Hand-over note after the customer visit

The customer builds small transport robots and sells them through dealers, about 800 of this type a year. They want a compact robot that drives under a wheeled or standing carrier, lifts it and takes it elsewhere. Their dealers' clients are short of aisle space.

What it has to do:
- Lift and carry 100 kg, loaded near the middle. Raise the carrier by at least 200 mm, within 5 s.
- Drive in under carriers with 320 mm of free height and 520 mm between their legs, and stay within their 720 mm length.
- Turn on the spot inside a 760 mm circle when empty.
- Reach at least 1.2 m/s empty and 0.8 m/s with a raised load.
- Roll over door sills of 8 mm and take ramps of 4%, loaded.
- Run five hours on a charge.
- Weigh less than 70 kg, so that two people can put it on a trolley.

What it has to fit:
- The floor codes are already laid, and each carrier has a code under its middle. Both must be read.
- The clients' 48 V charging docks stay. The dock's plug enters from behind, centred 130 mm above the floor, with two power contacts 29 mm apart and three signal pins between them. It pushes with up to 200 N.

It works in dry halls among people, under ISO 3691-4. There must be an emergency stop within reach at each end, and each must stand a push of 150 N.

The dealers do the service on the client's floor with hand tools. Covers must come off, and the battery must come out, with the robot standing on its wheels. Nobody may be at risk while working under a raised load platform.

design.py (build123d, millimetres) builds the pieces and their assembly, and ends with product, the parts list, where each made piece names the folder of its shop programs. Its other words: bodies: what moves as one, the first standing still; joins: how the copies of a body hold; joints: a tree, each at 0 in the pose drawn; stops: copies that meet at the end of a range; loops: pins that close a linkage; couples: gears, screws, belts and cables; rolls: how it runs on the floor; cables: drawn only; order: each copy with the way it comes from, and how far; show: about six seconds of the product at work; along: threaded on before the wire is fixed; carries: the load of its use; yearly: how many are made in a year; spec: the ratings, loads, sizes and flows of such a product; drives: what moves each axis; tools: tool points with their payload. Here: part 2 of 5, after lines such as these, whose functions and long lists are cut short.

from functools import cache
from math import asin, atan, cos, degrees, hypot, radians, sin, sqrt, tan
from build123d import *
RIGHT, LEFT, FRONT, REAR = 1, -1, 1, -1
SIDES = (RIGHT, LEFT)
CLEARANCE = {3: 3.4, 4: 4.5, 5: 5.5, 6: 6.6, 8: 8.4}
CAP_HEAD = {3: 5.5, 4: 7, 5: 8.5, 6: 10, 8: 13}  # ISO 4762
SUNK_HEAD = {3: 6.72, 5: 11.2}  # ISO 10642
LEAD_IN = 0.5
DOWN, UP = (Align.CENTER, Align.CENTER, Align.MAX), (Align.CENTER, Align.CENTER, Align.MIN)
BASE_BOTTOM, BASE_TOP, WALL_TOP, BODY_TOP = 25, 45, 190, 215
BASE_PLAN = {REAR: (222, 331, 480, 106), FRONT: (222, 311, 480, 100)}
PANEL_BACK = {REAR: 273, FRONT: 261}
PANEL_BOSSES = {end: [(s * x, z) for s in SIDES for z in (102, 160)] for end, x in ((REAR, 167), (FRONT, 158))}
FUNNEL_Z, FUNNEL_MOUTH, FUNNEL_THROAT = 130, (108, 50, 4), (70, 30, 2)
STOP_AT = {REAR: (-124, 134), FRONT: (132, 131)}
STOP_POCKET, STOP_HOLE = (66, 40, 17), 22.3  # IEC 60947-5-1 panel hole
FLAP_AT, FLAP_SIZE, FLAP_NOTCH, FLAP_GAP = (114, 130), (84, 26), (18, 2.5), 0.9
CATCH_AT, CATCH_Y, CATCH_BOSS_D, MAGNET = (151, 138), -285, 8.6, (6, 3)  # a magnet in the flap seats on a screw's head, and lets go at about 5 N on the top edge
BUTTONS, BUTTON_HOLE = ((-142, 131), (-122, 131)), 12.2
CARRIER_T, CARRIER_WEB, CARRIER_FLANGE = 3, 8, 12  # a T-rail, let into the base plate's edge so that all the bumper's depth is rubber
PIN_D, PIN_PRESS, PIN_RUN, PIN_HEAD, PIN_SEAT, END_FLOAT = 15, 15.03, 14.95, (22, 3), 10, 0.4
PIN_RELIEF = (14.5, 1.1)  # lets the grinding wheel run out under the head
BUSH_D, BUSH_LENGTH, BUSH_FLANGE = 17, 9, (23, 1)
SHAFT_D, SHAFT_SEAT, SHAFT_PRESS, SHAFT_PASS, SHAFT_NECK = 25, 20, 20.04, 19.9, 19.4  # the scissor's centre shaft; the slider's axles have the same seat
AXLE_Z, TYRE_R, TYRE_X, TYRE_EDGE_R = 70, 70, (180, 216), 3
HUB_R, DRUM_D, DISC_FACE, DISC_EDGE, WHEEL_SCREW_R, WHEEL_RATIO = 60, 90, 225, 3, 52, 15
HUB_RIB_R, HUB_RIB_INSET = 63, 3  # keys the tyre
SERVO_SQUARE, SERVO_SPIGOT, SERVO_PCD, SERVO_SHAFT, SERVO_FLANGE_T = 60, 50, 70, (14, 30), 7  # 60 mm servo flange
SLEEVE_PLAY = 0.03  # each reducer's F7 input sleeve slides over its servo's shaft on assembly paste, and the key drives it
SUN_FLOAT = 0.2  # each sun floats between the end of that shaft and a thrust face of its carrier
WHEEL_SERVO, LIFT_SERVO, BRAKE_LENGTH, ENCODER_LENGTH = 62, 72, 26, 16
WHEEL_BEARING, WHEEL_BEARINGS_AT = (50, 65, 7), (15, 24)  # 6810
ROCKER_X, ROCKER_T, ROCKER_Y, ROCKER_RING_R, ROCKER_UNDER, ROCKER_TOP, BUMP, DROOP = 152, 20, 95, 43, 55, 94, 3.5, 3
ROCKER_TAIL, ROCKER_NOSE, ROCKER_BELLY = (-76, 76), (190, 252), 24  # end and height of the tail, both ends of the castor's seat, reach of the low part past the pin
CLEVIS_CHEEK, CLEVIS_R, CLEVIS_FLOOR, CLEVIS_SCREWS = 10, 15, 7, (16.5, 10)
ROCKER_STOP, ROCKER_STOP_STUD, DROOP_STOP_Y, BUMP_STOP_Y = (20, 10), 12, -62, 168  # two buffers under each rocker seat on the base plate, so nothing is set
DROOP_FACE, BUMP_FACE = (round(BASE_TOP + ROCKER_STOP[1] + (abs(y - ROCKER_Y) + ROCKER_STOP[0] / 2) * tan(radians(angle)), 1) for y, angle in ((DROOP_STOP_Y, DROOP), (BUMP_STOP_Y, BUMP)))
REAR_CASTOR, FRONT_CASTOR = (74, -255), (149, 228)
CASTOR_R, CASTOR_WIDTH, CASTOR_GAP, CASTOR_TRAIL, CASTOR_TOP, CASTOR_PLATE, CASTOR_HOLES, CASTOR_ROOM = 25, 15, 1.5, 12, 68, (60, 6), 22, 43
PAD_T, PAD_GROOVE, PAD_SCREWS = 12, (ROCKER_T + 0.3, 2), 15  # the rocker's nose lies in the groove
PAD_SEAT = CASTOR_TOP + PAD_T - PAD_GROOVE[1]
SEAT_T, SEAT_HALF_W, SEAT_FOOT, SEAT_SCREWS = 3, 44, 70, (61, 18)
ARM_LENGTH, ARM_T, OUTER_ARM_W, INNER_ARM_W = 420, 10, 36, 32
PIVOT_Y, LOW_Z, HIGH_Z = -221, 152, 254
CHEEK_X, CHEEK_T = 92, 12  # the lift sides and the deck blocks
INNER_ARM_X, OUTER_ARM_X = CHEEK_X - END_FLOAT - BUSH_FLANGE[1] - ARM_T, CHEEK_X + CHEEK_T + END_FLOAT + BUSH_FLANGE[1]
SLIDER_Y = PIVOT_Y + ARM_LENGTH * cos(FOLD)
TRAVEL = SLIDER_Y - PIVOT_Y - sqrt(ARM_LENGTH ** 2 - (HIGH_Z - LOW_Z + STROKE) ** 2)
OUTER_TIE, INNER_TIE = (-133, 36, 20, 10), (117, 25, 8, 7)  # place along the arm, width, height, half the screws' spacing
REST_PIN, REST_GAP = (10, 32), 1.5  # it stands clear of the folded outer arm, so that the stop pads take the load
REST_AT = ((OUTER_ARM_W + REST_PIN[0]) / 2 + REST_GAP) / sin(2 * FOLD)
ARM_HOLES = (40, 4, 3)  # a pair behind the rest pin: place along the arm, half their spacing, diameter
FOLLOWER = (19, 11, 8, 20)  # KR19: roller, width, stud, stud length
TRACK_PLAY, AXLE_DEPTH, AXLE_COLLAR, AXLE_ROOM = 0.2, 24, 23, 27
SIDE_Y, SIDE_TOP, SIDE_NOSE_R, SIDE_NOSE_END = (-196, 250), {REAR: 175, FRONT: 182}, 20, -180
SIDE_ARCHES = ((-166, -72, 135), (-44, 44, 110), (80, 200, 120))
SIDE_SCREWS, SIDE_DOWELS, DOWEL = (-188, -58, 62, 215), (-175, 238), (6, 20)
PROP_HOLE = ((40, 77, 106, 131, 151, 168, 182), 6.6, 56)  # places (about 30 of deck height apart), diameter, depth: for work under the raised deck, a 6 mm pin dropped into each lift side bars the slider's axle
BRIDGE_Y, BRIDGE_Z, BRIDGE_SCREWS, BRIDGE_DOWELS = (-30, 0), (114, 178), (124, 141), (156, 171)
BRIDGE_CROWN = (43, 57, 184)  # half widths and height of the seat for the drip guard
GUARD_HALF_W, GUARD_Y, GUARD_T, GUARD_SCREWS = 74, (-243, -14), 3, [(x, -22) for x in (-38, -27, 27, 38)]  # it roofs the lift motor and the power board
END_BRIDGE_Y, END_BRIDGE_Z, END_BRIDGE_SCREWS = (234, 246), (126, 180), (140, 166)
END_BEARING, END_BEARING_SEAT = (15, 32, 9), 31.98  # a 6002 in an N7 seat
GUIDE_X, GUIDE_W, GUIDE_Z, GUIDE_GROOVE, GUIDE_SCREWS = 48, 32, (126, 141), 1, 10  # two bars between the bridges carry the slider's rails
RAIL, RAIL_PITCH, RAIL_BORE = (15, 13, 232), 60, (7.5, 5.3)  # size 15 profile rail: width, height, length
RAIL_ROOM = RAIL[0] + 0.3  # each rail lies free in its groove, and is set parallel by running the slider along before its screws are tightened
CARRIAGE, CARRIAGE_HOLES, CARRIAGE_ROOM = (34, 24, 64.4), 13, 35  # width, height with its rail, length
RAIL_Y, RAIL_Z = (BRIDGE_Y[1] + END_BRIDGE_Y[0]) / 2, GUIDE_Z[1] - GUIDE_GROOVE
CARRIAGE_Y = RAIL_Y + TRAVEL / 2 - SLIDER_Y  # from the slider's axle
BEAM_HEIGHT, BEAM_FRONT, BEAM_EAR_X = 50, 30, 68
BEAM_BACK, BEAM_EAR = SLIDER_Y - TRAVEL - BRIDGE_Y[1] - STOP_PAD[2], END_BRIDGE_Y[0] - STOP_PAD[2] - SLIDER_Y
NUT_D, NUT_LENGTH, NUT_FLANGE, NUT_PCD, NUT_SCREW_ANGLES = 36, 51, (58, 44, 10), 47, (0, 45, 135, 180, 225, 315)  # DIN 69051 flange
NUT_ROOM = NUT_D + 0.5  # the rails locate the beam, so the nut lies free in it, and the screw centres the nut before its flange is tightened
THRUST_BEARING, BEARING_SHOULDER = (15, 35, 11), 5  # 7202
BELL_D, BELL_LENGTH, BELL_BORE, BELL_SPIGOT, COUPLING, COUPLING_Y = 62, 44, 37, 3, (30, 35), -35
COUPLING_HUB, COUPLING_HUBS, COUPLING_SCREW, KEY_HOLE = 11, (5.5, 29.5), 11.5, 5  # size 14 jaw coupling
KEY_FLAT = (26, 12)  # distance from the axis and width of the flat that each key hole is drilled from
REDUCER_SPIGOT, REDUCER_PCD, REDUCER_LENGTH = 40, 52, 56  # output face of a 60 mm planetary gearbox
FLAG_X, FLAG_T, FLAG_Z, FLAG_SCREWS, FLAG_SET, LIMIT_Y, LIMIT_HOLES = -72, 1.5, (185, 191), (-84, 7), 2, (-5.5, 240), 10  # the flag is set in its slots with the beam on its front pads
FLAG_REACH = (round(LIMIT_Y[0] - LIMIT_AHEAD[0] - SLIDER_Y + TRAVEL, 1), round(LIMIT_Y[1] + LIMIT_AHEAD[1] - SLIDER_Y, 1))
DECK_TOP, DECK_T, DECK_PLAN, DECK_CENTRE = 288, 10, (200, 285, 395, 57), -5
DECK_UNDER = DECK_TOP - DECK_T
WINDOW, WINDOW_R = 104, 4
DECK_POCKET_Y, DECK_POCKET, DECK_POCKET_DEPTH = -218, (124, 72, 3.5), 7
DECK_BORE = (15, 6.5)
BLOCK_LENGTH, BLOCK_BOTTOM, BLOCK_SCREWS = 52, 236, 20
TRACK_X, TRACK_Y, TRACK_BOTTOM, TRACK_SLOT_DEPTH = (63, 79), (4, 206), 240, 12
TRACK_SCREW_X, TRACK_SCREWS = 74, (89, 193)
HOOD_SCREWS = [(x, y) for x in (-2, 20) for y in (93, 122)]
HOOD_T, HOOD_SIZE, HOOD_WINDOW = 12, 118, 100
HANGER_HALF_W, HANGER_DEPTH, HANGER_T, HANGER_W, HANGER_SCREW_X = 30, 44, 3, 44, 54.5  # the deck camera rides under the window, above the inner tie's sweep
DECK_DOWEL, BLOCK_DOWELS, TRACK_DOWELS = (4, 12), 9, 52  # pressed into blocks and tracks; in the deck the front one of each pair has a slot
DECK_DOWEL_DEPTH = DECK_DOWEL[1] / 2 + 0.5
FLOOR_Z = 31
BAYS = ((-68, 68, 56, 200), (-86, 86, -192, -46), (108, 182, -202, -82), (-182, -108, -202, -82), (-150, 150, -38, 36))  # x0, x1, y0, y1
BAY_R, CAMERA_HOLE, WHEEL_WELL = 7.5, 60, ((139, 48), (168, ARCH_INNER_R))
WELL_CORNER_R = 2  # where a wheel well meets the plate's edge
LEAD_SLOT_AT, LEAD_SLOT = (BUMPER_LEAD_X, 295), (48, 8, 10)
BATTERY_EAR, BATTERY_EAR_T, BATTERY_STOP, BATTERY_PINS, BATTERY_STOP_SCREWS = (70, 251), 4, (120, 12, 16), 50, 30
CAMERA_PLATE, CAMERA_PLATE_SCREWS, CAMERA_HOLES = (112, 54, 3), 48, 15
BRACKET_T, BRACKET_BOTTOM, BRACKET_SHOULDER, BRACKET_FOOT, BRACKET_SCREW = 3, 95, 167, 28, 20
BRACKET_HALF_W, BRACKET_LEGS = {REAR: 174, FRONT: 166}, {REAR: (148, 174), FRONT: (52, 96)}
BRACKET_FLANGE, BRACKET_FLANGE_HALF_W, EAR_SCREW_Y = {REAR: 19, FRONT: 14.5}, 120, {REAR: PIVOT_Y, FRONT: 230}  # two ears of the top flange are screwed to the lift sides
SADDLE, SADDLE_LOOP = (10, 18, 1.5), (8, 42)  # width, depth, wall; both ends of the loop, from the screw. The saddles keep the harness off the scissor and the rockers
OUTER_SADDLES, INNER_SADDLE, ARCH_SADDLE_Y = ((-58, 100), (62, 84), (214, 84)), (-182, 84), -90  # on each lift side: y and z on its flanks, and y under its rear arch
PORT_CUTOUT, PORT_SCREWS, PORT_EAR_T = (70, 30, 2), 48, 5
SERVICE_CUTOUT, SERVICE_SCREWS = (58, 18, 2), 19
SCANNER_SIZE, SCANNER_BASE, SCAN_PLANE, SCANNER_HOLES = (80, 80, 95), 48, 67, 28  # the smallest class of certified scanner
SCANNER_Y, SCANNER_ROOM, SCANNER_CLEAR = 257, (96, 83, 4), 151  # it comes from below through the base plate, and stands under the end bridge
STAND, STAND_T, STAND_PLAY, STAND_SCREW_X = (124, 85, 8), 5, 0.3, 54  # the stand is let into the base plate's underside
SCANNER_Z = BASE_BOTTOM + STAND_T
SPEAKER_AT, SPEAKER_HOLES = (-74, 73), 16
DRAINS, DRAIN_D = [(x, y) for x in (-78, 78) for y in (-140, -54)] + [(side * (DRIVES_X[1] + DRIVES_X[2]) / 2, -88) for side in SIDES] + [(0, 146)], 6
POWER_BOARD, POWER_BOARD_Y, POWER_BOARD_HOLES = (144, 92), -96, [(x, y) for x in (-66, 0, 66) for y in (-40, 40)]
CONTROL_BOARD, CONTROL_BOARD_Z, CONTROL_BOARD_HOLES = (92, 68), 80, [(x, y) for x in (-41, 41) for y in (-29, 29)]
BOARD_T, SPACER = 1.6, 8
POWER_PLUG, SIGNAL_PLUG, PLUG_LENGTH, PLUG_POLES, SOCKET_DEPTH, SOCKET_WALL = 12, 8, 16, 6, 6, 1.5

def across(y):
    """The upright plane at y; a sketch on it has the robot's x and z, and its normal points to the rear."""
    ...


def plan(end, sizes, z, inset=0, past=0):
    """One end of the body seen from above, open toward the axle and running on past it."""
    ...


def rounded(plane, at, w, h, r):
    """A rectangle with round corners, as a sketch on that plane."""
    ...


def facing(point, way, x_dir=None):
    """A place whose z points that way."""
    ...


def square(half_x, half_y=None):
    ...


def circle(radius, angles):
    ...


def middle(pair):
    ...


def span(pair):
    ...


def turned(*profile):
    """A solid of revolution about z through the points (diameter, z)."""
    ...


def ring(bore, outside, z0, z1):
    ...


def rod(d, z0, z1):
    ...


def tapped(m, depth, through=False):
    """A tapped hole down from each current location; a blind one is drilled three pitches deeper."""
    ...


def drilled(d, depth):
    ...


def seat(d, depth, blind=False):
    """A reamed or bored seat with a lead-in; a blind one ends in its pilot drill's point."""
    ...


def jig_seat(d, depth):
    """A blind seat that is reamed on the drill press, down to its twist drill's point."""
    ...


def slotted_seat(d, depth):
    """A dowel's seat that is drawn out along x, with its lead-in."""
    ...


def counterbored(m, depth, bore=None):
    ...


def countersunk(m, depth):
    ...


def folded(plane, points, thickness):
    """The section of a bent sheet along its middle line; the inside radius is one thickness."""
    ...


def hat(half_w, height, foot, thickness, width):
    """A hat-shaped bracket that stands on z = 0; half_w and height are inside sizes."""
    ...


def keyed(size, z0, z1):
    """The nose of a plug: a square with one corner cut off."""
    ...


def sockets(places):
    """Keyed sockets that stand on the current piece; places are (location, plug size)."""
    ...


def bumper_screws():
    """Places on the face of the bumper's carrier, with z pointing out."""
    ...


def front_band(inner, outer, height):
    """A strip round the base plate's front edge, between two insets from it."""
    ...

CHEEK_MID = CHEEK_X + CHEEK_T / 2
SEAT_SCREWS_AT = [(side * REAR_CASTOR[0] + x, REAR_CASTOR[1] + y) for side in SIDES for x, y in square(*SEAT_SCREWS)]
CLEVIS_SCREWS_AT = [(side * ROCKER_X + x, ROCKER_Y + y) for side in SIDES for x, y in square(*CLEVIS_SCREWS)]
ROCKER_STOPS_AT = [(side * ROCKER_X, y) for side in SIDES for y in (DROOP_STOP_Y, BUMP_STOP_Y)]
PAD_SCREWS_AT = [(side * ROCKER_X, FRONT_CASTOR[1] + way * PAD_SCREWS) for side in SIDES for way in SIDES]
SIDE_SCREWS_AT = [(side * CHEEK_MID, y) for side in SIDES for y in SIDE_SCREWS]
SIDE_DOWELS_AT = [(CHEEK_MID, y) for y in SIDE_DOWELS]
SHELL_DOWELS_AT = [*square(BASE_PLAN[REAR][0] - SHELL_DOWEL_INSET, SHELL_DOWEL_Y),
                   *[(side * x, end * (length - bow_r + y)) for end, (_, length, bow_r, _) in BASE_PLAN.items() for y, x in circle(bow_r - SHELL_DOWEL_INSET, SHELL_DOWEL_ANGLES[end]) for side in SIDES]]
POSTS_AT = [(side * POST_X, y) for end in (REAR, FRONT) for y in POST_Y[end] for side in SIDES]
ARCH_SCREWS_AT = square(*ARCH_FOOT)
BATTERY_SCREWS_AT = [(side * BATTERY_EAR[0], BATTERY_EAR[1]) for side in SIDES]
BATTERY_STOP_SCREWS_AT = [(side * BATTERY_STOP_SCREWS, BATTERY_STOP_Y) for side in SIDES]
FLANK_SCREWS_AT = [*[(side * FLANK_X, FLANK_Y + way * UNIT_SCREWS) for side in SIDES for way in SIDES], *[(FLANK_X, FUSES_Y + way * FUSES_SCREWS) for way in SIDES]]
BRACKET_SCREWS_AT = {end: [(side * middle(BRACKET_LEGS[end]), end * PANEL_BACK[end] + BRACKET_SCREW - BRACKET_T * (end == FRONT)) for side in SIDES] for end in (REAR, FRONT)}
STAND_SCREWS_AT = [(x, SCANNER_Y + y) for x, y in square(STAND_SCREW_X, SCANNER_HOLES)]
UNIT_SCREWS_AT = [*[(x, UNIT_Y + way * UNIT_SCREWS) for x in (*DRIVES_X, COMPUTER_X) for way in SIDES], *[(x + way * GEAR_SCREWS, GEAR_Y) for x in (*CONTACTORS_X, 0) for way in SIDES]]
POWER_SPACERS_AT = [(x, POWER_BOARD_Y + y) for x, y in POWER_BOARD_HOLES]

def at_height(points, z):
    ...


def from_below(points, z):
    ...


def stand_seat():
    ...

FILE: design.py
def make_base_plate():
    """Its edge is the black band under the shells."""
    height = BASE_TOP - BASE_BOTTOM
    with BuildPart() as base:
        for end in (REAR, FRONT):
            extrude(plan(end, BASE_PLAN[end], BASE_BOTTOM), amount=height, dir=(0, 0, 1))
        add(front_band(CARRIER_T, -1, 2 * height), mode=Mode.SUBTRACT)
        with BuildSketch(Plane.XY.offset(BASE_TOP)):
            for x0, x1, y0, y1 in BAYS:
                with Locations(((x0 + x1) / 2, (y0 + y1) / 2)):
                    RectangleRounded(x1 - x0, y1 - y0, BAY_R)
        extrude(amount=FLOOR_Z - BASE_TOP, mode=Mode.SUBTRACT)
        with BuildSketch(Plane.XY.offset(BASE_TOP)):
            for x, half in WHEEL_WELL:
                with Locations(*[(side * (x + 50), 0) for side in SIDES]):
                    RectangleRounded(100, 2 * half, BAY_R)
            with Locations(*[(side * x, y) for x, y in (REAR_CASTOR, FRONT_CASTOR) for side in SIDES]):
                Circle(CASTOR_ROOM)
            Circle(CAMERA_HOLE / 2)
            with Locations((0, SCANNER_Y)):
                RectangleRounded(*SCANNER_ROOM)
        extrude(amount=-height, mode=Mode.SUBTRACT)
        corners = square(BASE_PLAN[REAR][0], WHEEL_WELL[1][1]) + square(WHEEL_WELL[1][0], WHEEL_WELL[0][1])
        fillet([e for e in base.edges().filter_by(Axis.Z) if (round(e.center().X, 1), round(e.center().Y, 1)) in corners], WELL_CORNER_R)
        extrude(stand_seat(), amount=STAND_T, mode=Mode.SUBTRACT)
        with BuildSketch(Plane.XY.offset(BASE_TOP)):  # the way in for the contact edge's lead
            with Locations(LEAD_SLOT_AT):
                SlotOverall(*LEAD_SLOT[:2], rotation=90)
        extrude(amount=-LEAD_SLOT[2], mode=Mode.SUBTRACT)
        with Locations(*at_height(SEAT_SCREWS_AT + BATTERY_SCREWS_AT + BATTERY_STOP_SCREWS_AT + BRACKET_SCREWS_AT[REAR] + BRACKET_SCREWS_AT[FRONT], BASE_TOP)):
            tapped(5, 12)
        with Locations(*at_height(ARCH_SCREWS_AT + POSTS_AT + FLANK_SCREWS_AT, BASE_TOP)):
            tapped(4, 12)
        with Locations(*at_height(ROCKER_STOPS_AT, BASE_TOP)):
            tapped(6, 14.5)
        with Locations(*from_below(STAND_SCREWS_AT, SCANNER_Z)):
            tapped(5, 9.5)
        with Locations(*at_height(DRAINS, FLOOR_Z)):
            drilled(DRAIN_D, FLOOR_Z - BASE_BOTTOM)
        with Locations(*at_height(UNIT_SCREWS_AT, FLOOR_Z)):
            tapped(4, FLOOR_Z - BASE_BOTTOM, through=True)
        with Locations(*at_height(POWER_SPACERS_AT, FLOOR_Z)):
            tapped(3, FLOOR_Z - BASE_BOTTOM, through=True)
        with Locations(*at_height(SIDE_DOWELS_AT + SHELL_DOWELS_AT, BASE_TOP)):
            seat(DOWEL[0], DOWEL[1] / 2, blind=True)
        for m, points in ((6, SIDE_SCREWS_AT), (5, CLEVIS_SCREWS_AT)):
            with Locations(*from_below(points, BASE_BOTTOM)):
                counterbored(m, height)
        with Locations(*[place * Pos(0, 0, -CARRIER_T) for place in bumper_screws()]):
            tapped(3, 9)
    return base.part


def make_castor_seat():
    with BuildPart() as bracket:
        hat(SEAT_HALF_W, CASTOR_TOP - BASE_TOP, SEAT_FOOT, SEAT_T, CASTOR_PLATE[0])
        with Locations(*at_height(square(CASTOR_HOLES) + square(*SEAT_SCREWS), CASTOR_TOP)):
            drilled(CLEARANCE[5], CASTOR_TOP)
    return bracket.part


def make_battery_stop():
    """The battery's rear end slides onto its two pins."""
    _, depth, height = BATTERY_STOP
    with BuildPart() as bar:
        Box(*BATTERY_STOP, align=UP)
        with Locations(*[(side * BATTERY_STOP_SCREWS, 0, height) for side in SIDES]):
            drilled(CLEARANCE[5], height)
        with Locations(*[facing((side * BATTERY_PINS, depth / 2, height / 2), (0, 1, 0)) for side in SIDES]):
            seat(DOWEL[0], depth)
    return bar.part


def make_scanner_stand():
    with BuildPart() as stand:
        extrude(rounded(Plane.XY, (0, 0), *STAND), amount=STAND_T)
        with Locations(*from_below(square(SCANNER_HOLES) + square(STAND_SCREW_X, SCANNER_HOLES), 0)):
            countersunk(5, STAND_T)
    return stand.part


def bracket_face(end):
    """What is cut from the upright plate that carries an end panel, in the robot's x and z."""
    x0, x1 = BRACKET_LEGS[end]
    with BuildSketch() as cuts:
        Rectangle(2 * x0, 2 * (BRACKET_BOTTOM if end == REAR else SCANNER_CLEAR))
        with Locations(*[(side * (x1 + 50), 0) for side in SIDES]):
            Rectangle(100, 2 * BRACKET_BOTTOM)
        with Locations(STOP_AT[end]):
            Circle(STOP_HOLE / 2)
        with Locations(*PANEL_BOSSES[end]):
            Circle(CLEARANCE[3] / 2)
        with Locations(*[(side * (BRACKET_FLANGE_HALF_W + 50), BRACKET_SHOULDER + 50) for side in SIDES]):
            Rectangle(100, 100)
        if end == REAR:
            with Locations((0, FUNNEL_Z)):
                RectangleRounded(*PORT_CUTOUT)
            with Locations(FLAP_AT):
                RectangleRounded(*SERVICE_CUTOUT)
        else:
            with Locations(*BUTTONS):
                Circle(BUTTON_HOLE / 2)
    return cuts.sketch


PORT_SCREWS_AT = [(side * PORT_SCREWS, FUNNEL_Z) for side in SIDES]
SERVICE_SCREWS_AT = [(FLAP_AT[0], FLAP_AT[1] + way * SERVICE_SCREWS) for way in SIDES]
EAR_SCREWS_AT = {end: at_height([(side * CHEEK_MID, EAR_SCREW_Y[end]) for side in SIDES], SIDE_TOP[end] + BRACKET_T) for end in (REAR, FRONT)}
SPEAKER_SCREWS_AT = [(SPEAKER_AT[0] + x, SPEAKER_AT[1] + z) for x, z in square(SPEAKER_HOLES)]


def bracket(end):
    y, low, high = end * (PANEL_BACK[end] - BRACKET_T / 2), BASE_TOP + BRACKET_T / 2, SIDE_TOP[end] + BRACKET_T / 2
    with BuildPart() as plate:
        extrude(folded(Plane.YZ, [(y - BRACKET_T / 2 + BRACKET_FOOT, low), (y, low), (y, high), (EAR_SCREW_Y[end] - end * 8, high)], BRACKET_T), amount=BRACKET_HALF_W[end], both=True)
        extrude(across(y) * bracket_face(end), amount=80, both=True, mode=Mode.SUBTRACT)
        with BuildSketch(Plane.XY.offset(high)):  # the flange is cut back, all but its ears
            with Locations((0, end * (PANEL_BACK[end] - BRACKET_FLANGE[end] - 40))):
                Rectangle(2 * BRACKET_HALF_W[end], 80)
                with GridLocations(2 * CHEEK_MID, 0, 2, 1):
                    Rectangle(CHEEK_T, 80, mode=Mode.SUBTRACT)
        extrude(amount=BRACKET_T, both=True, mode=Mode.SUBTRACT)
        with Locations(*EAR_SCREWS_AT[end]):
            drilled(CLEARANCE[4], BRACKET_T)
        with Locations(*at_height(BRACKET_SCREWS_AT[end], BASE_TOP + BRACKET_T)):
            drilled(CLEARANCE[5], BRACKET_T)
        threads = PORT_SCREWS_AT + SERVICE_SCREWS_AT if end == REAR else SPEAKER_SCREWS_AT
        with Locations(*[facing((x, y + BRACKET_T / 2, z), (0, 1, 0)) for x, z in threads]):
            tapped(3, BRACKET_T, through=True)
        if end == REAR:
            with Locations(facing((CATCH_AT[0], y + BRACKET_T / 2, CATCH_AT[1]), (0, 1, 0))):
                tapped(4, BRACKET_T, through=True)
    return plate.part


def make_port_bracket():
    return bracket(REAR)


def make_front_bracket():
    return bracket(FRONT)


def board(size, holes):
    with BuildPart() as pcb:
        with BuildSketch():
            RectangleRounded(*size, 3)
            with Locations(*holes):
                Circle(1.6, mode=Mode.SUBTRACT)
        extrude(amount=BOARD_T)
    return pcb.part


def make_power_board():
    return board(POWER_BOARD, POWER_BOARD_HOLES)


def make_control_board():
    return board(CONTROL_BOARD, CONTROL_BOARD_HOLES)


# ---------------------------------------------------------------- drive units

SERVO_SCREWS_AT = circle(SERVO_PCD / 2, (45, 135, 225, 315))
WHEEL_SCREWS_AT = circle(WHEEL_SCREW_R, range(0, 360, 60))
CLEVIS_W = ROCKER_T + 2 * (END_FLOAT + BUSH_FLANGE[1] + CLEVIS_CHEEK)


def make_rocker():
    """About the wheel's axle: x forward, y up. Its tail and the face ahead of its belly meet the buffers, and its nose carries the castor pad."""
    (tail, tail_top), (throat, nose), reach = ROCKER_TAIL, ROCKER_NOSE, ROCKER_STOP[0] / 2 + 4
    corners = [(tail, DROOP_FACE), (0, DROOP_FACE), (0, ROCKER_UNDER), (ROCKER_Y + ROCKER_BELLY, ROCKER_UNDER), (BUMP_STOP_Y - reach, BUMP_FACE), (BUMP_STOP_Y + reach, BUMP_FACE),
               (throat, PAD_SEAT), (nose, PAD_SEAT), (nose, ROCKER_TOP), (0, ROCKER_TOP), (tail, tail_top)]
    with BuildPart() as rocker:
        with BuildSketch() as outline:
            Circle(ROCKER_RING_R)
            Polygon(*[(y, z - AXLE_Z) for y, z in corners], align=None)
            fillet([v for v in outline.vertices() if abs(v.Y) > 0.01], 4)
        extrude(amount=ROCKER_T / 2, both=True)
        for way in SIDES:
            with Locations(facing((0, 0, way * ROCKER_T / 2), (0, 0, way))):
                seat(SERVO_SPIGOT, ROCKER_T)
            with Locations(facing((ROCKER_Y, 0, way * ROCKER_T / 2), (0, 0, way))):
                seat(BUSH_D, ROCKER_T)
        with Locations(*at_height(SERVO_SCREWS_AT, ROCKER_T / 2)):
            drilled(CLEARANCE[5], ROCKER_T)
        with Locations(*[facing((y, ROCKER_TOP - AXLE_Z, 0), (0, 1, 0)) for _, y in PAD_SCREWS_AT[:2]]):
            drilled(CLEARANCE[6], ROCKER_TOP - PAD_SEAT)
    return rocker.part


def make_castor_pad():
    """About the castor's swivel, on the right; turned half round, it is the left-hand one."""
    size, (width, depth), off = CASTOR_PLATE[0], PAD_GROOVE, ROCKER_X - FRONT_CASTOR[0]
    with BuildPart() as pad:
        extrude(rounded(Plane.XY, (0, 0), size, size, 6), amount=PAD_T)
        with Locations((off, 0, PAD_T)):
            Box(width, size, depth, align=DOWN, mode=Mode.SUBTRACT)
        with Locations(*at_height(square(CASTOR_HOLES), PAD_T)):
            drilled(CLEARANCE[5], PAD_T)
        with Locations(*[(off, way * PAD_SCREWS, PAD_T - depth) for way in SIDES]):
            tapped(6, PAD_T - depth, through=True)
    return pad.part


def make_clevis():
    height = AXLE_Z - BASE_TOP
    with BuildPart() as clevis:
        with BuildSketch(Plane.YZ) as outline:
            Rectangle(2 * CLEVIS_R, height + CLEVIS_R, align=(Align.CENTER, Align.MIN))
            fillet(outline.vertices().group_by(Axis.Y)[-1], 8)
        extrude(amount=CLEVIS_W / 2, both=True)
        with Locations((0, 0, CLEVIS_FLOOR)):
            Box(CLEVIS_W - 2 * CLEVIS_CHEEK, 2 * CLEVIS_R, height + CLEVIS_R, align=UP, mode=Mode.SUBTRACT)
        with Locations(facing((CLEVIS_W / 2, 0, height), (1, 0, 0))):
            seat(PIN_D, CLEVIS_W)
        with Locations(*from_below(square(*CLEVIS_SCREWS), 0)):
            tapped(5, 12)
    return clevis.part


def hub_rib():
    return ring(2 * HUB_R, 2 * HUB_RIB_R, HUB_RIB_INSET, span(TYRE_X) - HUB_RIB_INSET)


def make_hub():
    """z runs outward from its inner face."""
    width = span(TYRE_X)
    with BuildPart() as hub:
        add(turned((DRUM_D + 2 * LEAD_IN, 0), (2 * HUB_R, 0), (2 * HUB_R, width), (DRUM_D + 2 * LEAD_IN, width), (DRUM_D, width - LEAD_IN), (DRUM_D, LEAD_IN)))
        add(hub_rib())
        with Locations(*at_height(WHEEL_SCREWS_AT, width)):
            drilled(CLEARANCE[5], width)
    return hub.part


def make_tyre():
    with BuildPart() as tyre:
        add(ring(2 * HUB_R, 2 * TYRE_R, 0, span(TYRE_X)))
        fillet(tyre.edges().filter_by(GeomType.CIRCLE).group_by(SortBy.RADIUS)[-1], TYRE_EDGE_R)
        add(hub_rib(), mode=Mode.SUBTRACT)
    return tyre.part


def make_wheel_disc():
    """z runs outward from the hub's face; its spigot centres in the hub."""
    height, spigot = DISC_FACE - TYRE_X[1], DRUM_D - 0.06
    with BuildPart() as disc:
        add(turned((0, 5), (DRUM_D - 8, 5), (DRUM_D - 8, -2), (spigot - 2 * LEAD_IN, -2), (spigot, LEAD_IN - 2), (spigot, 0), (2 * HUB_R, 0),
                   (2 * HUB_R, height - DISC_EDGE), (2 * HUB_R - DISC_EDGE, height), (0, height)))
        with Locations(*at_height(WHEEL_SCREWS_AT, height)):
            drilled(CLEARANCE[5], height)
    return disc.part


# ---------------------------------------------------------------- lift

def pin(length):
    """A headed and ground pivot pin, pressed in under its head; the rest runs in a bush, and a screw and washer close its end."""
    (head, high), (neck, relief) = PIN_HEAD, PIN_RELIEF
    with BuildPart() as piece:
        add(turned((0, -high), (head - 1, -high), (head, 0.5 - high), (head, 0), (neck, 0), (neck, relief), (PIN_PRESS, relief), (PIN_PRESS, PIN_SEAT - 0.5), (PIN_RUN, PIN_SEAT),
                   (PIN_RUN, length - LEAD_IN), (PIN_RUN - 2 * LEAD_IN, length), (0, length)))
        with Locations((0, 0, length)):
            tapped(6, 12)
    return piece.part


SHORT_PIN = CHEEK_T + BUSH_FLANGE[1] + ARM_T + 2 * END_FLOAT
ARM_ENDS = OUTER_ARM_X + ARM_T + END_FLOAT
BEAM_HALF = CHEEK_X - 1
JOURNAL_X = CHEEK_X + CHEEK_T  # the shoulder behind each outer arm's bush


def make_pivot_pin():
    return pin(SHORT_PIN)


def journal(start, end):
    """The outline of a shaft's end that runs in a bush, from the relief at its shoulder."""
    neck, relief = PIN_RELIEF
    return [(neck, start), (neck, start + relief), (PIN_RUN, start + relief), (PIN_RUN, end - LEAD_IN), (PIN_RUN - 2 * LEAD_IN, end)]


def make_centre_shaft():
    """It runs through both inner arms, which are pressed against its shoulders, and so carries the outer arms' overhung load in bending: 50 N m, 63 MPa at its seats."""
    relief, past = INNER_ARM_X + PIN_RELIEF[1], INNER_ARM_X + ARM_T
    half = [(SHAFT_D, INNER_ARM_X), (SHAFT_NECK, INNER_ARM_X), (SHAFT_NECK, relief), (SHAFT_PRESS, relief), (SHAFT_PRESS, past), (SHAFT_PASS, past + 0.5), (SHAFT_PASS, JOURNAL_X),
            *journal(JOURNAL_X, ARM_ENDS), (0, ARM_ENDS)]
    with BuildPart() as shaft:
        add(turned(*[(d, -z) for d, z in half[::-1]], *half))
        with Locations(*[facing((0, 0, way * ARM_ENDS), (0, 0, way)) for way in SIDES]):
            tapped(6, 12)
    return shaft.part


def make_rocker_pin():
    return pin(CLEVIS_W)


def make_slider_axle():
    """z runs outward from the beam's end, on which its collar stops."""
    collar, length, relief = JOURNAL_X - BEAM_HALF, ARM_ENDS - BEAM_HALF, PIN_RELIEF[1]
    with BuildPart() as axle:
        add(turned((0, -AXLE_DEPTH), (SHAFT_SEAT - 1, -AXLE_DEPTH), (SHAFT_PRESS, 1 - AXLE_DEPTH), (SHAFT_PRESS, -relief), (SHAFT_NECK, -relief), (SHAFT_NECK, 0), (AXLE_COLLAR, 0),
                   (AXLE_COLLAR, collar), *journal(collar, length), (0, length)))
        with Locations((0, 0, length)):
            tapped(6, 12)
    return axle.part


def make_outer_arm():
    """About its middle pivot: x along it toward the slider, z outward from its inner face."""
    with BuildPart() as arm:
        with BuildSketch():
            SlotCenterToCenter(ARM_LENGTH, OUTER_ARM_W)
        extrude(amount=ARM_T)
        with Locations(*from_below([(k * ARM_LENGTH / 2, 0) for k in (-1, 0, 1)], 0)):
            seat(BUSH_D, ARM_T)
        with Locations(*[(OUTER_TIE[0] + way * OUTER_TIE[3], 0, ARM_T) for way in SIDES]):
            countersunk(5, ARM_T)
    return arm.part


def make_inner_arm():
    """About its middle pivot: x along it toward the deck, z outward from its inner face."""
    with BuildPart() as arm:
        with BuildSketch():
            SlotCenterToCenter(ARM_LENGTH, INNER_ARM_W)
        extrude(amount=ARM_T)
        for x, d in ((-ARM_LENGTH / 2, PIN_D), (0, SHAFT_SEAT), (REST_AT, REST_PIN[0]), (ARM_LENGTH / 2, FOLLOWER[2])):
            with Locations(*from_below([(x, 0)], 0)):
                seat(d, ARM_T)
        with Locations(*[(INNER_TIE[0] + way * INNER_TIE[3], 0, ARM_T) for way in SIDES]):
            countersunk(5, ARM_T)
        with Locations(*[(ARM_HOLES[0], way * ARM_HOLES[1], ARM_T) for way in SIDES]):
            drilled(ARM_HOLES[2], ARM_T)
    return arm.part


def tie(sizes, half):
    """A flat bar between a pair of arms: x across the robot."""
    _, width, height, screws = sizes
    with BuildPart() as bar:
        Box(2 * half, width, height)
        with Locations(*[facing((side * half, way * screws, 0), (side, 0, 0)) for side in SIDES for way in SIDES]):
            tapped(5, 12)
    return bar.part


def make_outer_tie():
    return tie(OUTER_TIE, OUTER_ARM_X)


def make_inner_tie():
    return tie(INNER_TIE, INNER_ARM_X)


BRIDGE_DOWELS_AT = [*[(middle(BRIDGE_Y), z) for z in BRIDGE_DOWELS], (middle(END_BRIDGE_Y), middle(END_BRIDGE_SCREWS))]
BRIDGE_SLOTS = [(BRIDGE_DOWELS_AT[1], (0, 1, 0)), (BRIDGE_DOWELS_AT[2], (1, 0, 0))]  # place and direction; the upright one still takes the screw's thrust on its flanks


def make_lift_side():
    """x and y are the robot's y and z. The slider's axle passes clear through its slot."""
    y0, y1 = SIDE_Y
    with BuildPart() as side:
        with BuildSketch() as outline:
            Polygon((y0, BASE_TOP), (y1, BASE_TOP), (y1, SIDE_TOP[FRONT]), (BRIDGE_Y[0] - 30, SIDE_TOP[FRONT]), (SIDE_NOSE_END, SIDE_TOP[REAR]), (PIVOT_Y - SIDE_NOSE_R, SIDE_TOP[REAR]),
                    (PIVOT_Y - SIDE_NOSE_R, LOW_Z - SIDE_NOSE_R), (y0, 84), align=None)
            fillet([v for v in outline.vertices() if v.Y > BASE_TOP + 1], 12)
            for a, b, top in SIDE_ARCHES:
                with Locations(((a + b) / 2, 0)):
                    RectangleRounded(b - a, 2 * top, 10, mode=Mode.SUBTRACT)
            with Locations((SLIDER_Y - TRAVEL / 2, LOW_Z)):
                SlotCenterToCenter(TRAVEL + 4, AXLE_ROOM, mode=Mode.SUBTRACT)
        extrude(amount=CHEEK_T / 2, both=True)
        for way in SIDES:
            with Locations(facing((PIVOT_Y, LOW_Z, way * CHEEK_T / 2), (0, 0, way))):
                seat(BUSH_D, CHEEK_T)
            with Locations(facing((*BRIDGE_DOWELS_AT[0], way * CHEEK_T / 2), (0, 0, way))):
                seat(DOWEL[0], CHEEK_T)
            for at, along in BRIDGE_SLOTS:
                add(facing((*at, way * CHEEK_T / 2), (0, 0, way), along) * slotted_seat(DOWEL[0], CHEEK_T / 2), mode=Mode.SUBTRACT)
        with Locations(*at_height([(middle(BRIDGE_Y), z) for z in BRIDGE_SCREWS] + [(middle(END_BRIDGE_Y), z) for z in END_BRIDGE_SCREWS], CHEEK_T / 2)):
            drilled(CLEARANCE[6], CHEEK_T)
        with Locations(*at_height([*OUTER_SADDLES, INNER_SADDLE], CHEEK_T / 2)):
            tapped(4, CHEEK_T, through=True)
        with Locations(facing((ARCH_SADDLE_Y, SIDE_ARCHES[0][2], 0), (0, -1, 0))):
            tapped(4, 10.5)
        with Locations(*[facing((y, SIDE_TOP[FRONT], 0), (0, 1, 0)) for y in PROP_HOLE[0]]):
            add(turned((0, 0), (PROP_HOLE[1], 0), (PROP_HOLE[1], -PROP_HOLE[2]), (0, -PROP_HOLE[2] - 0.3 * PROP_HOLE[1])), mode=Mode.SUBTRACT)
        with Locations(*[facing((EAR_SCREW_Y[end], SIDE_TOP[end], 0), (0, 1, 0)) for end in (REAR, FRONT)]):
            tapped(4, 8.5)
        with Locations(*[facing((y, BASE_TOP, 0), (0, -1, 0)) for y in SIDE_SCREWS]):
            tapped(6, 14)
        with Locations(*[facing((y, BASE_TOP, 0), (0, -1, 0)) for y in SIDE_DOWELS]):
            seat(DOWEL[0], DOWEL[1] / 2 + 1, blind=True)
        add(facing((SIDE_DOWELS[1], BASE_TOP, 0), (0, -1, 0)) * slotted_seat(DOWEL[0], DOWEL[1] / 2 + 1), mode=Mode.SUBTRACT)
    return side.part


BELL_SCREWS_AT = circle(REDUCER_PCD / 2, (45, 135, 225, 315))
KEY_HOLES_Z = [BRIDGE_Y[0] - COUPLING_Y + z for z in COUPLING_HUBS]
NUT_SCREWS_AT = circle(NUT_PCD / 2, NUT_SCREW_ANGLES)
LIMIT_SCREWS_AT = [(FLAG_X + way * LIMIT_HOLES, y) for y in LIMIT_Y for way in SIDES]
CAMERA_SCREWS_AT = [(side * CAMERA_PLATE_SCREWS, middle(BRIDGE_Y)) for side in SIDES]
GUIDE_SCREWS_X = [side * GUIDE_X + way * GUIDE_SCREWS for side in SIDES for way in SIDES]
RAIL_SCREWS_AT = [(0, (k - 1.5) * RAIL_PITCH) for k in range(4)]
CARRIAGE_SCREWS_AT = [(side * GUIDE_X + x, CARRIAGE_Y + y) for side in SIDES for x, y in square(CARRIAGE_HOLES)]

def make_bearing_bridge():
    """About the screw's axis, from its rear face. It holds the screw's pair of bearings between the lift sides."""
    thick, (z0, z1), (flat, foot, crown), guide = span(BRIDGE_Y), (z - LOW_Z for z in BRIDGE_Z), BRIDGE_CROWN, middle(GUIDE_Z) - LOW_Z
    with BuildPart() as bridge:
        with BuildSketch(Plane.XZ):
            Polygon((-CHEEK_X, z0), (CHEEK_X, z0), (CHEEK_X, z1), (foot, z1), (flat, crown - LOW_Z), (-flat, crown - LOW_Z), (-foot, z1), (-CHEEK_X, z1), align=None)
        extrude(amount=-thick)
        with Locations(*[facing((x, thick, guide), (0, 1, 0)) for x in GUIDE_SCREWS_X]):
            drilled(CLEARANCE[5], thick)
        with Locations(*[facing((side * GUIDE_X, thick, guide), (0, 1, 0)) for side in SIDES]):
            seat(DOWEL[0], DOWEL[1] / 2 + 1, blind=True)
        with Locations(facing((0, 0, 0), (0, -1, 0))):
            seat(THRUST_BEARING[1], thick - BEARING_SHOULDER)
            drilled(29, thick)
        with Locations(*[facing((x, thick, z), (0, 1, 0)) for x, z in BELL_SCREWS_AT]):
            counterbored(5, thick)
        with Locations(*[facing((side * CHEEK_X, thick / 2, z - LOW_Z), (side, 0, 0)) for side in SIDES for z in BRIDGE_SCREWS]):
            tapped(6, 15)
        with Locations(*[facing((side * CHEEK_X, thick / 2, z - LOW_Z), (side, 0, 0)) for side in SIDES for z in BRIDGE_DOWELS]):
            jig_seat(DOWEL[0], DOWEL[1] / 2)
        with Locations(*[facing((x, y - BRIDGE_Y[0], z0), (0, 0, -1)) for x, y in CAMERA_SCREWS_AT]):
            tapped(3, 8.5)
        with Locations(*[(x, y - BRIDGE_Y[0], z1) for x, y in LIMIT_SCREWS_AT[:2]], *[(x, y - BRIDGE_Y[0], crown - LOW_Z) for x, y in GUARD_SCREWS]):
            tapped(3, 8.5)
    return bridge.part


def make_end_bridge():
    thick, (z0, z1) = span(END_BRIDGE_Y), (z - LOW_Z for z in END_BRIDGE_Z)
    with BuildPart() as bridge:
        with Locations((0, thick / 2, z0)):
            Box(2 * CHEEK_X, thick, z1 - z0, align=UP)
        with Locations(facing((0, 0, 0), (0, -1, 0))):
            seat(END_BEARING_SEAT, END_BEARING[2] + 0.5)
            drilled(26, thick)
        with Locations(*[facing((x, 0, middle(GUIDE_Z) - LOW_Z), (0, -1, 0)) for x in GUIDE_SCREWS_X]):
            drilled(CLEARANCE[5], thick)
        with Locations(*[facing((side * GUIDE_X, 0, middle(GUIDE_Z) - LOW_Z), (0, -1, 0)) for side in SIDES]):
            seat(DOWEL[0], thick)
        with Locations(*[facing((side * CHEEK_X, thick / 2, middle(END_BRIDGE_SCREWS) - LOW_Z), (side, 0, 0)) for side in SIDES]):
            jig_seat(DOWEL[0], DOWEL[1] / 2)
        with Locations(*[facing((side * CHEEK_X, thick / 2, z - LOW_Z), (side, 0, 0)) for side in SIDES for z in END_BRIDGE_SCREWS]):
            tapped(6, 15)
        with Locations(*[(x, y - END_BRIDGE_Y[0], z1) for x, y in LIMIT_SCREWS_AT[2:]]):
            tapped(3, 7.5)
    return bridge.part


def make_guide_bar():
    """About the middle of its rail's seat, which is the floor of a shallow groove."""
    length, z0 = END_BRIDGE_Y[0] - BRIDGE_Y[1], GUIDE_Z[0] - RAIL_Z
    with BuildPart() as bar:
        with Locations((0, 0, z0)):
            Box(GUIDE_W, length, span(GUIDE_Z), align=UP)
        Box(RAIL_ROOM, length, GUIDE_GROOVE, align=UP, mode=Mode.SUBTRACT)
        with Locations(*RAIL_SCREWS_AT):
            tapped(4, -z0, through=True)
        for end in (REAR, FRONT):
            with Locations(facing((0, end * length / 2, middle(GUIDE_Z) - RAIL_Z), (0, end, 0))):
                jig_seat(DOWEL[0], DOWEL[1] / 2)
                with GridLocations(2 * GUIDE_SCREWS, 0, 2, 1):
                    tapped(5, 17)
    return bar.part


def make_slider_beam():
    """It straddles both carriages, which take the weight and the yaw of an off-centre load; the ball nut only pushes."""
    with BuildPart() as beam:
        with BuildSketch() as outline:
            with Locations((0, -BEAM_BACK)):
                Rectangle(2 * BEAM_HALF, BEAM_BACK + BEAM_EAR, align=(Align.CENTER, Align.MIN))
            with Locations((0, BEAM_FRONT)):
                Rectangle(2 * BEAM_EAR_X, BEAM_EAR, align=(Align.CENTER, Align.MIN), mode=Mode.SUBTRACT)
            fillet([v for v in outline.vertices() if abs(v.Y - BEAM_FRONT) < 0.01], 9.5)
        extrude(amount=BEAM_HEIGHT / 2, both=True)
        with Locations(*[(side * GUIDE_X, 0, RAIL_Z + CARRIAGE[1] - LOW_Z) for side in SIDES]):
            Box(CARRIAGE_ROOM, 4 * BEAM_EAR, BEAM_HEIGHT, align=DOWN, mode=Mode.SUBTRACT)
        with Locations(*at_height(CARRIAGE_SCREWS_AT, BEAM_HEIGHT / 2)):
            drilled(CLEARANCE[4], BEAM_HEIGHT / 2)
        with Locations(facing((0, BEAM_FRONT, 0), (0, 1, 0))):
            seat(NUT_ROOM, BEAM_FRONT + BEAM_BACK)
        with Locations(*[facing((x, BEAM_FRONT, z), (0, 1, 0)) for x, z in NUT_SCREWS_AT]):
            tapped(6, 13)
        with Locations(*[facing((side * BEAM_HALF, 0, 0), (side, 0, 0)) for side in SIDES]):
            seat(SHAFT_SEAT, BEAM_HALF - GUIDE_X)
        with Locations(*[(FLAG_SCREWS[0], way * FLAG_SCREWS[1], BEAM_HEIGHT / 2) for way in SIDES]):
            tapped(3, 8)
    return beam.part


def make_drip_guard():
    with BuildPart() as guard:
        extrude(rounded(Plane.XY, (0, middle(GUARD_Y)), 2 * GUARD_HALF_W, span(GUARD_Y), 6), amount=GUARD_T)
        with Locations(*at_height(GUARD_SCREWS, GUARD_T)):
            countersunk(3, GUARD_T)
    return guard.part


def make_coupling_bell():
    """z runs rearward from the bridge; its spigot clamps the bearings' outer rings, and two cross holes let a key reach the coupling's screws."""
    spigot = THRUST_BEARING[1] - 0.05
    with BuildPart() as bell:
        add(turned((29, -BELL_SPIGOT), (spigot - 2 * LEAD_IN, -BELL_SPIGOT), (spigot, LEAD_IN - BELL_SPIGOT), (spigot, 0), (BELL_D - 1, 0), (BELL_D, 0.5), (BELL_D, BELL_LENGTH - 0.5),
                   (BELL_D - 1, BELL_LENGTH), (REDUCER_SPIGOT + 2 * LEAD_IN, BELL_LENGTH), (REDUCER_SPIGOT, BELL_LENGTH - LEAD_IN), (REDUCER_SPIGOT, BELL_LENGTH - 4),
                   (BELL_BORE, BELL_LENGTH - 4), (BELL_BORE, 4), (29, 4)))
        with Locations(*at_height(BELL_SCREWS_AT, BELL_LENGTH)):
            drilled(CLEARANCE[5], BELL_LENGTH)
        with Locations(*[facing((KEY_FLAT[0], COUPLING_SCREW, z), (1, 0, 0)) for z in KEY_HOLES_Z]):
            Box(2 * BELL_D, KEY_FLAT[1], BELL_D, align=UP, mode=Mode.SUBTRACT)
            drilled(KEY_HOLE, KEY_FLAT[0])
    return bell.part


def make_limit_flag():
    """On the slider beam's top; its blade enters a slotted sensor at each end of the travel."""
    top = FLAG_Z[1] - LOW_Z - BEAM_HEIGHT / 2
    with BuildPart() as flag:
        extrude(folded(Plane.XZ, [(FLAG_SCREWS[0] - 5, FLAG_T / 2), (FLAG_X, FLAG_T / 2), (FLAG_X, top)], FLAG_T), amount=FLAG_SCREWS[1] + 6, both=True)
        with Locations((FLAG_X, middle(FLAG_REACH), top)):
            Box(FLAG_T, span(FLAG_REACH), span(FLAG_Z), align=DOWN)
        with BuildSketch():
            with Locations(*[(FLAG_SCREWS[0], way * FLAG_SCREWS[1]) for way in SIDES]):
                SlotCenterToCenter(FLAG_SET, CLEARANCE[3], rotation=90)
        extrude(amount=FLAG_T, mode=Mode.SUBTRACT)
    return flag.part


def make_camera_plate():
    """Its screws are sunk, since the wheel motors' tails rise under it."""
    width, depth, thick = CAMERA_PLATE
    with BuildPart() as plate:
        extrude(rounded(Plane.XY, (0, BRIDGE_Y[0] + depth / 2), width, depth, 4), amount=thick)
        with Locations(*at_height(CAMERA_SCREWS_AT, thick), *from_below(square(CAMERA_HOLES), 0)):
            countersunk(3, thick)
    return plate.part


# ---------------------------------------------------------------- deck

BLOCK_SCREWS_AT = [(side * CHEEK_MID, PIVOT_Y + way * BLOCK_SCREWS) for side in SIDES for way in SIDES]
TRACK_SCREWS_AT = [(side * TRACK_SCREW_X, y) for side in SIDES for y in TRACK_SCREWS]
DECK_DOWELS_AT = [(side * x, y + way * half) for x, y, half in ((CHEEK_MID, PIVOT_Y, BLOCK_DOWELS), (TRACK_SCREW_X, middle(TRACK_Y), TRACK_DOWELS)) for side in SIDES for way in SIDES]
DECK_SLOTS_AT = DECK_DOWELS_AT[::2]
HANGER_SCREWS_AT = [(side * HANGER_SCREW_X, 0) for side in SIDES]


def make_deck():
    """z = 0 is its underside."""
    with BuildPart() as deck:
        for end in (REAR, FRONT):
            extrude(Pos(0, DECK_CENTRE) * plan(end, DECK_PLAN, 0), amount=DECK_T, dir=(0, 0, 1))
        extrude(rounded(Plane.XY, (0, 0), WINDOW, WINDOW, WINDOW_R), amount=DECK_T, mode=Mode.SUBTRACT)
        extrude(rounded(Plane.XY.offset(DECK_T), (0, DECK_POCKET_Y), *DECK_POCKET), amount=-DECK_POCKET_DEPTH, mode=Mode.SUBTRACT)
        with Locations(*at_height(BLOCK_SCREWS_AT + TRACK_SCREWS_AT + HOOD_SCREWS, DECK_T)):
            counterbored(6, DECK_T, DECK_BORE)
        with Locations(*from_below(DECK_DOWELS_AT, 0)):
            seat(DECK_DOWEL[0], DECK_DOWEL_DEPTH, blind=True)
        with Locations(*[facing((x, y, 0), (0, 0, -1), (0, 1, 0)) for x, y in DECK_SLOTS_AT]):
            add(slotted_seat(DECK_DOWEL[0], DECK_DOWEL_DEPTH), mode=Mode.SUBTRACT)
    return deck.part


def make_deck_block():
    """About its pin: x forward or back, y up, z outward from its inner face."""
    top = DECK_UNDER - HIGH_Z
    with BuildPart() as block:
        with BuildSketch() as outline:
            with Locations((0, top)):
                Rectangle(BLOCK_LENGTH, DECK_UNDER - BLOCK_BOTTOM, align=(Align.CENTER, Align.MAX))
            chamfer(outline.vertices().group_by(Axis.Y)[0], 3)
        extrude(amount=CHEEK_T)
        with Locations(*from_below([(0, 0)], 0)):
            seat(PIN_D, CHEEK_T)
        with Locations(*[facing((way * BLOCK_SCREWS, top, CHEEK_T / 2), (0, 1, 0)) for way in SIDES]):
            tapped(6, 14.5)
        with Locations(*[facing((way * BLOCK_DOWELS, top, CHEEK_T / 2), (0, 1, 0)) for way in SIDES]):
            jig_seat(DECK_DOWEL[0], DECK_DOWEL[1] / 2)
    return block.part


def make_deck_track():
    """About the middle of its slot: x along it, y up, z outward from its back. It has holes for either side, and open ends, so that the finished deck slides onto the followers."""
    top, thick = DECK_UNDER - HIGH_Z, span(TRACK_X)
    with BuildPart() as track:
        with Locations((0, top, 0)):
            Box(span(TRACK_Y), DECK_UNDER - TRACK_BOTTOM, thick, align=(Align.CENTER, Align.MAX, Align.MIN))
        with BuildSketch(Plane.XY.offset(thick)):
            with Locations((0, -TRACK_PLAY / 2)):
                Rectangle(span(TRACK_Y), FOLLOWER[0] + TRACK_PLAY)
        extrude(amount=-TRACK_SLOT_DEPTH, mode=Mode.SUBTRACT)
        with Locations(*[facing((way * (y - middle(TRACK_Y)), top, TRACK_SCREW_X - TRACK_X[0]), (0, 1, 0)) for y in TRACK_SCREWS for way in SIDES]):
            tapped(6, 8.5)
        with Locations(*[facing((way * TRACK_DOWELS, top, TRACK_SCREW_X - TRACK_X[0]), (0, 1, 0)) for way in SIDES]):
            jig_seat(DECK_DOWEL[0], DECK_DOWEL[1] / 2)
    return track.part


def make_camera_hood():
    """It shades and carries the deck camera under the window; z = 0 is its underside."""
    (x0, y0), (x1, y1) = HOOD_SCREWS[0], HOOD_SCREWS[-1]
    with BuildPart() as hood:
        with BuildSketch():
            RectangleRounded(HOOD_SIZE, HOOD_SIZE, 10)
            with Locations(((x0 + x1) / 2, y1 + 10)):
                RectangleRounded(x1 - x0 + 20, y1, 8, align=(Align.CENTER, Align.MAX))
            RectangleRounded(HOOD_WINDOW, HOOD_WINDOW, WINDOW_R, mode=Mode.SUBTRACT)
        extrude(amount=HOOD_T)
        with Locations(*at_height(HOOD_SCREWS, HOOD_T)):
            tapped(6, HOOD_T, through=True)
        with Locations(*at_height(HANGER_SCREWS_AT, HOOD_T)):
            tapped(4, HOOD_T, through=True)
    return hood.part


def make_camera_hanger():
    """z runs down from the hood's underside."""
    with BuildPart() as hanger:
        hat(HANGER_HALF_W, HANGER_DEPTH, HOOD_SIZE / 2, HANGER_T, HANGER_W)
        with Locations(*at_height(HANGER_SCREWS_AT, HANGER_T)):
            drilled(CLEARANCE[4], HANGER_T)
        with Locations(*at_height(square(CAMERA_HOLES), HANGER_DEPTH + HANGER_T)):
            countersunk(3, HANGER_T)
    return hanger.part


# ---------------------------------------------------------------- bought parts, modelled simply

def screw(m, length, head, key, top):
    with BuildPart() as piece:
        add(turned((0, -length), (m - 1, -length), (m, 0.5 - length), *head))
        with BuildSketch(Plane.XY.offset(top)):
            RegularPolygon(key / 2, 6, major_radius=False)
        extrude(amount=-0.45 * m, mode=Mode.SUBTRACT)
    return piece.part


@cache
def cap_screw(m, length):
    d = CAP_HEAD[m]
    return screw(m, length, ((m, 0), (d, 0), (d, 0.9 * m), (0.9 * d, m), (0, m)), {3: 2.5, 4: 3, 5: 4, 6: 5, 8: 6}[m], m)


@cache
def sunk_screw(m, length):
    return screw(m, length, ((m, (m - SUNK_HEAD[m]) / 2), (SUNK_HEAD[m], 0), (0, 0)), {3: 2, 5: 3}[m], 0)


def tapping_screw():
    return turned((0, -9.5), (0.6, -9.5), (2.9, -7.2), (2.9, 0), (5.5, 0), (5.5, 1.4), (3.6, 2.4), (0, 2.4))


def hexagon(across_flats, height, bore=0):
    with BuildPart() as piece:
        with BuildSketch():
            RegularPolygon(across_flats / 2, 6, major_radius=False)
            if bore:
                Circle(bore / 2, mode=Mode.SUBTRACT)
        extrude(amount=height)
    return piece.part


def dowel(d, length):
    return turned((0, 0), (0.8 * d, 0), (d, 0.1 * d), (d, length - 0.1 * d), (0.8 * d, length), (0, length))


def bearing_rings(bore, outside, width):
    section = (outside - bore) / 2
    return ring(bore, bore + 0.635 * section, 0, width), ring(bore + 0.66 * section, outside, 0, width)


def make_bush():
    """z = 0 is the underside of its flange."""
    d, t = BUSH_FLANGE
    return turned((PIN_D, t), (d, t), (d, 0), (BUSH_D, 0), (BUSH_D, t - BUSH_LENGTH), (PIN_D, t - BUSH_LENGTH))


def make_board_spacer():
    with BuildPart() as piece:
        add(hexagon(5.5, SPACER))
        add(rod(3, -5, 0))
        with Locations((0, 0, SPACER)):
            drilled(3, 6)
    return piece.part


def make_rocker_stop():
    d, height = ROCKER_STOP
    return turned((0, -ROCKER_STOP_STUD), (5, -ROCKER_STOP_STUD), (6, 0.5 - ROCKER_STOP_STUD), (6, 0), (d, 0), (d, height), (0, height))


def make_follower_nut():
    with BuildPart() as nut:
        add(hexagon(13, 6.8, 8))
        add(turned((8, 6.8), (12.2, 6.8), (10.4, 9.2), (8, 9.2)))  # the collar with its nylon ring
    return nut.part


def make_cable_saddle():
    """About its screw: y runs up to the loop, and z out from the lift side."""
    width, depth, wall = SADDLE
    with BuildPart() as saddle:
        with BuildSketch(Plane.YZ):
            with Locations((middle(SADDLE_LOOP), depth / 2)):
                RectangleRounded(span(SADDLE_LOOP), depth, 3)
                RectangleRounded(span(SADDLE_LOOP) - 2 * wall, depth - 2 * wall, 3 - wall, mode=Mode.SUBTRACT)
        extrude(amount=width / 2, both=True)
        extrude(rounded(Plane.XY, (0, 3), width, 16, 2), amount=wall)
        with Locations((0, 0, wall)):
            drilled(CLEARANCE[4], wall)
    return saddle.part


def plug(size):
    with BuildPart() as piece:
        add(keyed(size + 0.04, 0, SOCKET_DEPTH))
        with BuildSketch(Plane.XY.offset(SOCKET_DEPTH)):
            RectangleRounded(size + 2, size + 2, 2)
        extrude(amount=PLUG_LENGTH - SOCKET_DEPTH)
    return piece.part


def servo_section(z0, z1, bore):
    """A length of a 60 mm servo's body; the corners are scalloped for the screws."""
    with BuildSketch(Plane.XY.offset(z0)) as section:
        RectangleRounded(SERVO_SQUARE, SERVO_SQUARE, 4)
        with Locations(*circle(SERVO_PCD / 2 + 4, (45, 135, 225, 315))):
            Circle(9, mode=Mode.SUBTRACT)
        if bore:
            Circle(bore / 2, mode=Mode.SUBTRACT)
    extrude(section.sketch, amount=z1 - z0)


def servo_stator(length):
    """z = 0 is the flange's face, and the shaft points to +z."""
    with BuildPart() as case:
        extrude(rounded(Plane.XY, (0, 0), SERVO_SQUARE, SERVO_SQUARE, 4), amount=-SERVO_FLANGE_T)
        add(rod(SERVO_SPIGOT, 0, 3))
        servo_section(-length, -SERVO_FLANGE_T, 0)
        add(turned((0, 3), (15.1, 3), (15.1, -12), (29, -12), (29, 8 - length), (10.1, 8 - length), (10.1, -length), (0, -length)), mode=Mode.SUBTRACT)
        with Locations(*SERVO_SCREWS_AT):
            drilled(CLEARANCE[5], SERVO_FLANGE_T)
    return case.part


def servo_rotor(length):
    (d, out), tail = SERVO_SHAFT, -length - BRAKE_LENGTH
    with BuildPart() as rotor:
        add(turned((0, out), (d, out), (d, 3), (15, 3), (15, -12.2), (28, -12.2), (28, 8.2 - length), (10, 8.2 - length), (10, -length - 6), (40, -length - 6), (40, -length - 10),
                   (10, -length - 10), (10, tail - 4), (30, tail - 4), (30, tail - 6), (0, tail - 6)))
        with Locations((d / 2, 0, out - 10)):
            Box(4, 5, 16)  # key
    return rotor.part


BRAKE_SOCKET = (facing((SERVO_SQUARE / 2, 0, -BRAKE_LENGTH / 2), (1, 0, 0)), POWER_PLUG)
ENCODER_SOCKET = (facing((SERVO_SQUARE / 2, 0, -ENCODER_LENGTH / 2), (1, 0, 0)), SIGNAL_PLUG)


@cache
def make_servo_brake():
    with BuildPart() as brake:
        servo_section(-BRAKE_LENGTH, 0, 10.2)
        add(rod(42, -10.3, -5.7), mode=Mode.SUBTRACT)
        sockets([BRAKE_SOCKET])
    return brake.part


@cache
def make_servo_encoder():
    with BuildPart() as encoder:
        servo_section(-ENCODER_LENGTH, 0, 0)
        drilled(34, 7)
        sockets([ENCODER_SOCKET])
    return encoder.part


def keyed_sleeve(z0, z1):
    """The bore and keyway that take a servo's shaft."""
    add(rod(SERVO_SHAFT[0] + SLEEVE_PLAY, z0, z1), mode=Mode.SUBTRACT)
    with Locations((SERVO_SHAFT[0] / 2, 0, z0)):
        Box(4.4, 5, z1 - z0, align=UP, mode=Mode.SUBTRACT)


def make_reducer_spindle():
    """The fixed part of the in-wheel reducer, with the carrier and its three planets; z runs outward from the rocker."""
    bore = WHEEL_BEARING[0]
    with BuildPart() as spindle:
        add(turned((26, -3), (SERVO_SPIGOT, -3), (SERVO_SPIGOT, 0), (2 * ROCKER_RING_R, 0), (2 * ROCKER_RING_R, 8), (bore, 8), (bore, 34), (13.2, 34), (13.2, 15), (26, 15)))
        with PolarLocations(19, 3):
            add(rod(24, 34, 46))
        with Locations(*at_height(SERVO_SCREWS_AT, 8)):
            tapped(5, 8, through=True)
    return spindle.part


def make_reducer_drum():
    flange = TYRE_X[0] - ROCKER_X - ROCKER_T / 2
    with BuildPart() as drum:
        add(turned((WHEEL_BEARING[1], 9), (2 * HUB_R - 4, 9), (2 * HUB_R - 4, flange), (DRUM_D - 0.05, flange), (DRUM_D - 0.05, 50), (DRUM_D - 2, 51), (0, 51), (0, 47), (63, 47), (63, 31), (WHEEL_BEARING[1], 31)))
        with Locations(*at_height(WHEEL_SCREWS_AT, flange)):
            tapped(5, flange - 9, through=True)
    return drum.part


def make_reducer_sun():
    with BuildPart() as sun:
        add(turned((0, -12), (24, -12), (24, 15 - SUN_FLOAT), (13, 15 - SUN_FLOAT), (13, 46), (0, 46)))
        keyed_sleeve(-12, SERVO_SHAFT[1] - ROCKER_T)
    return sun.part
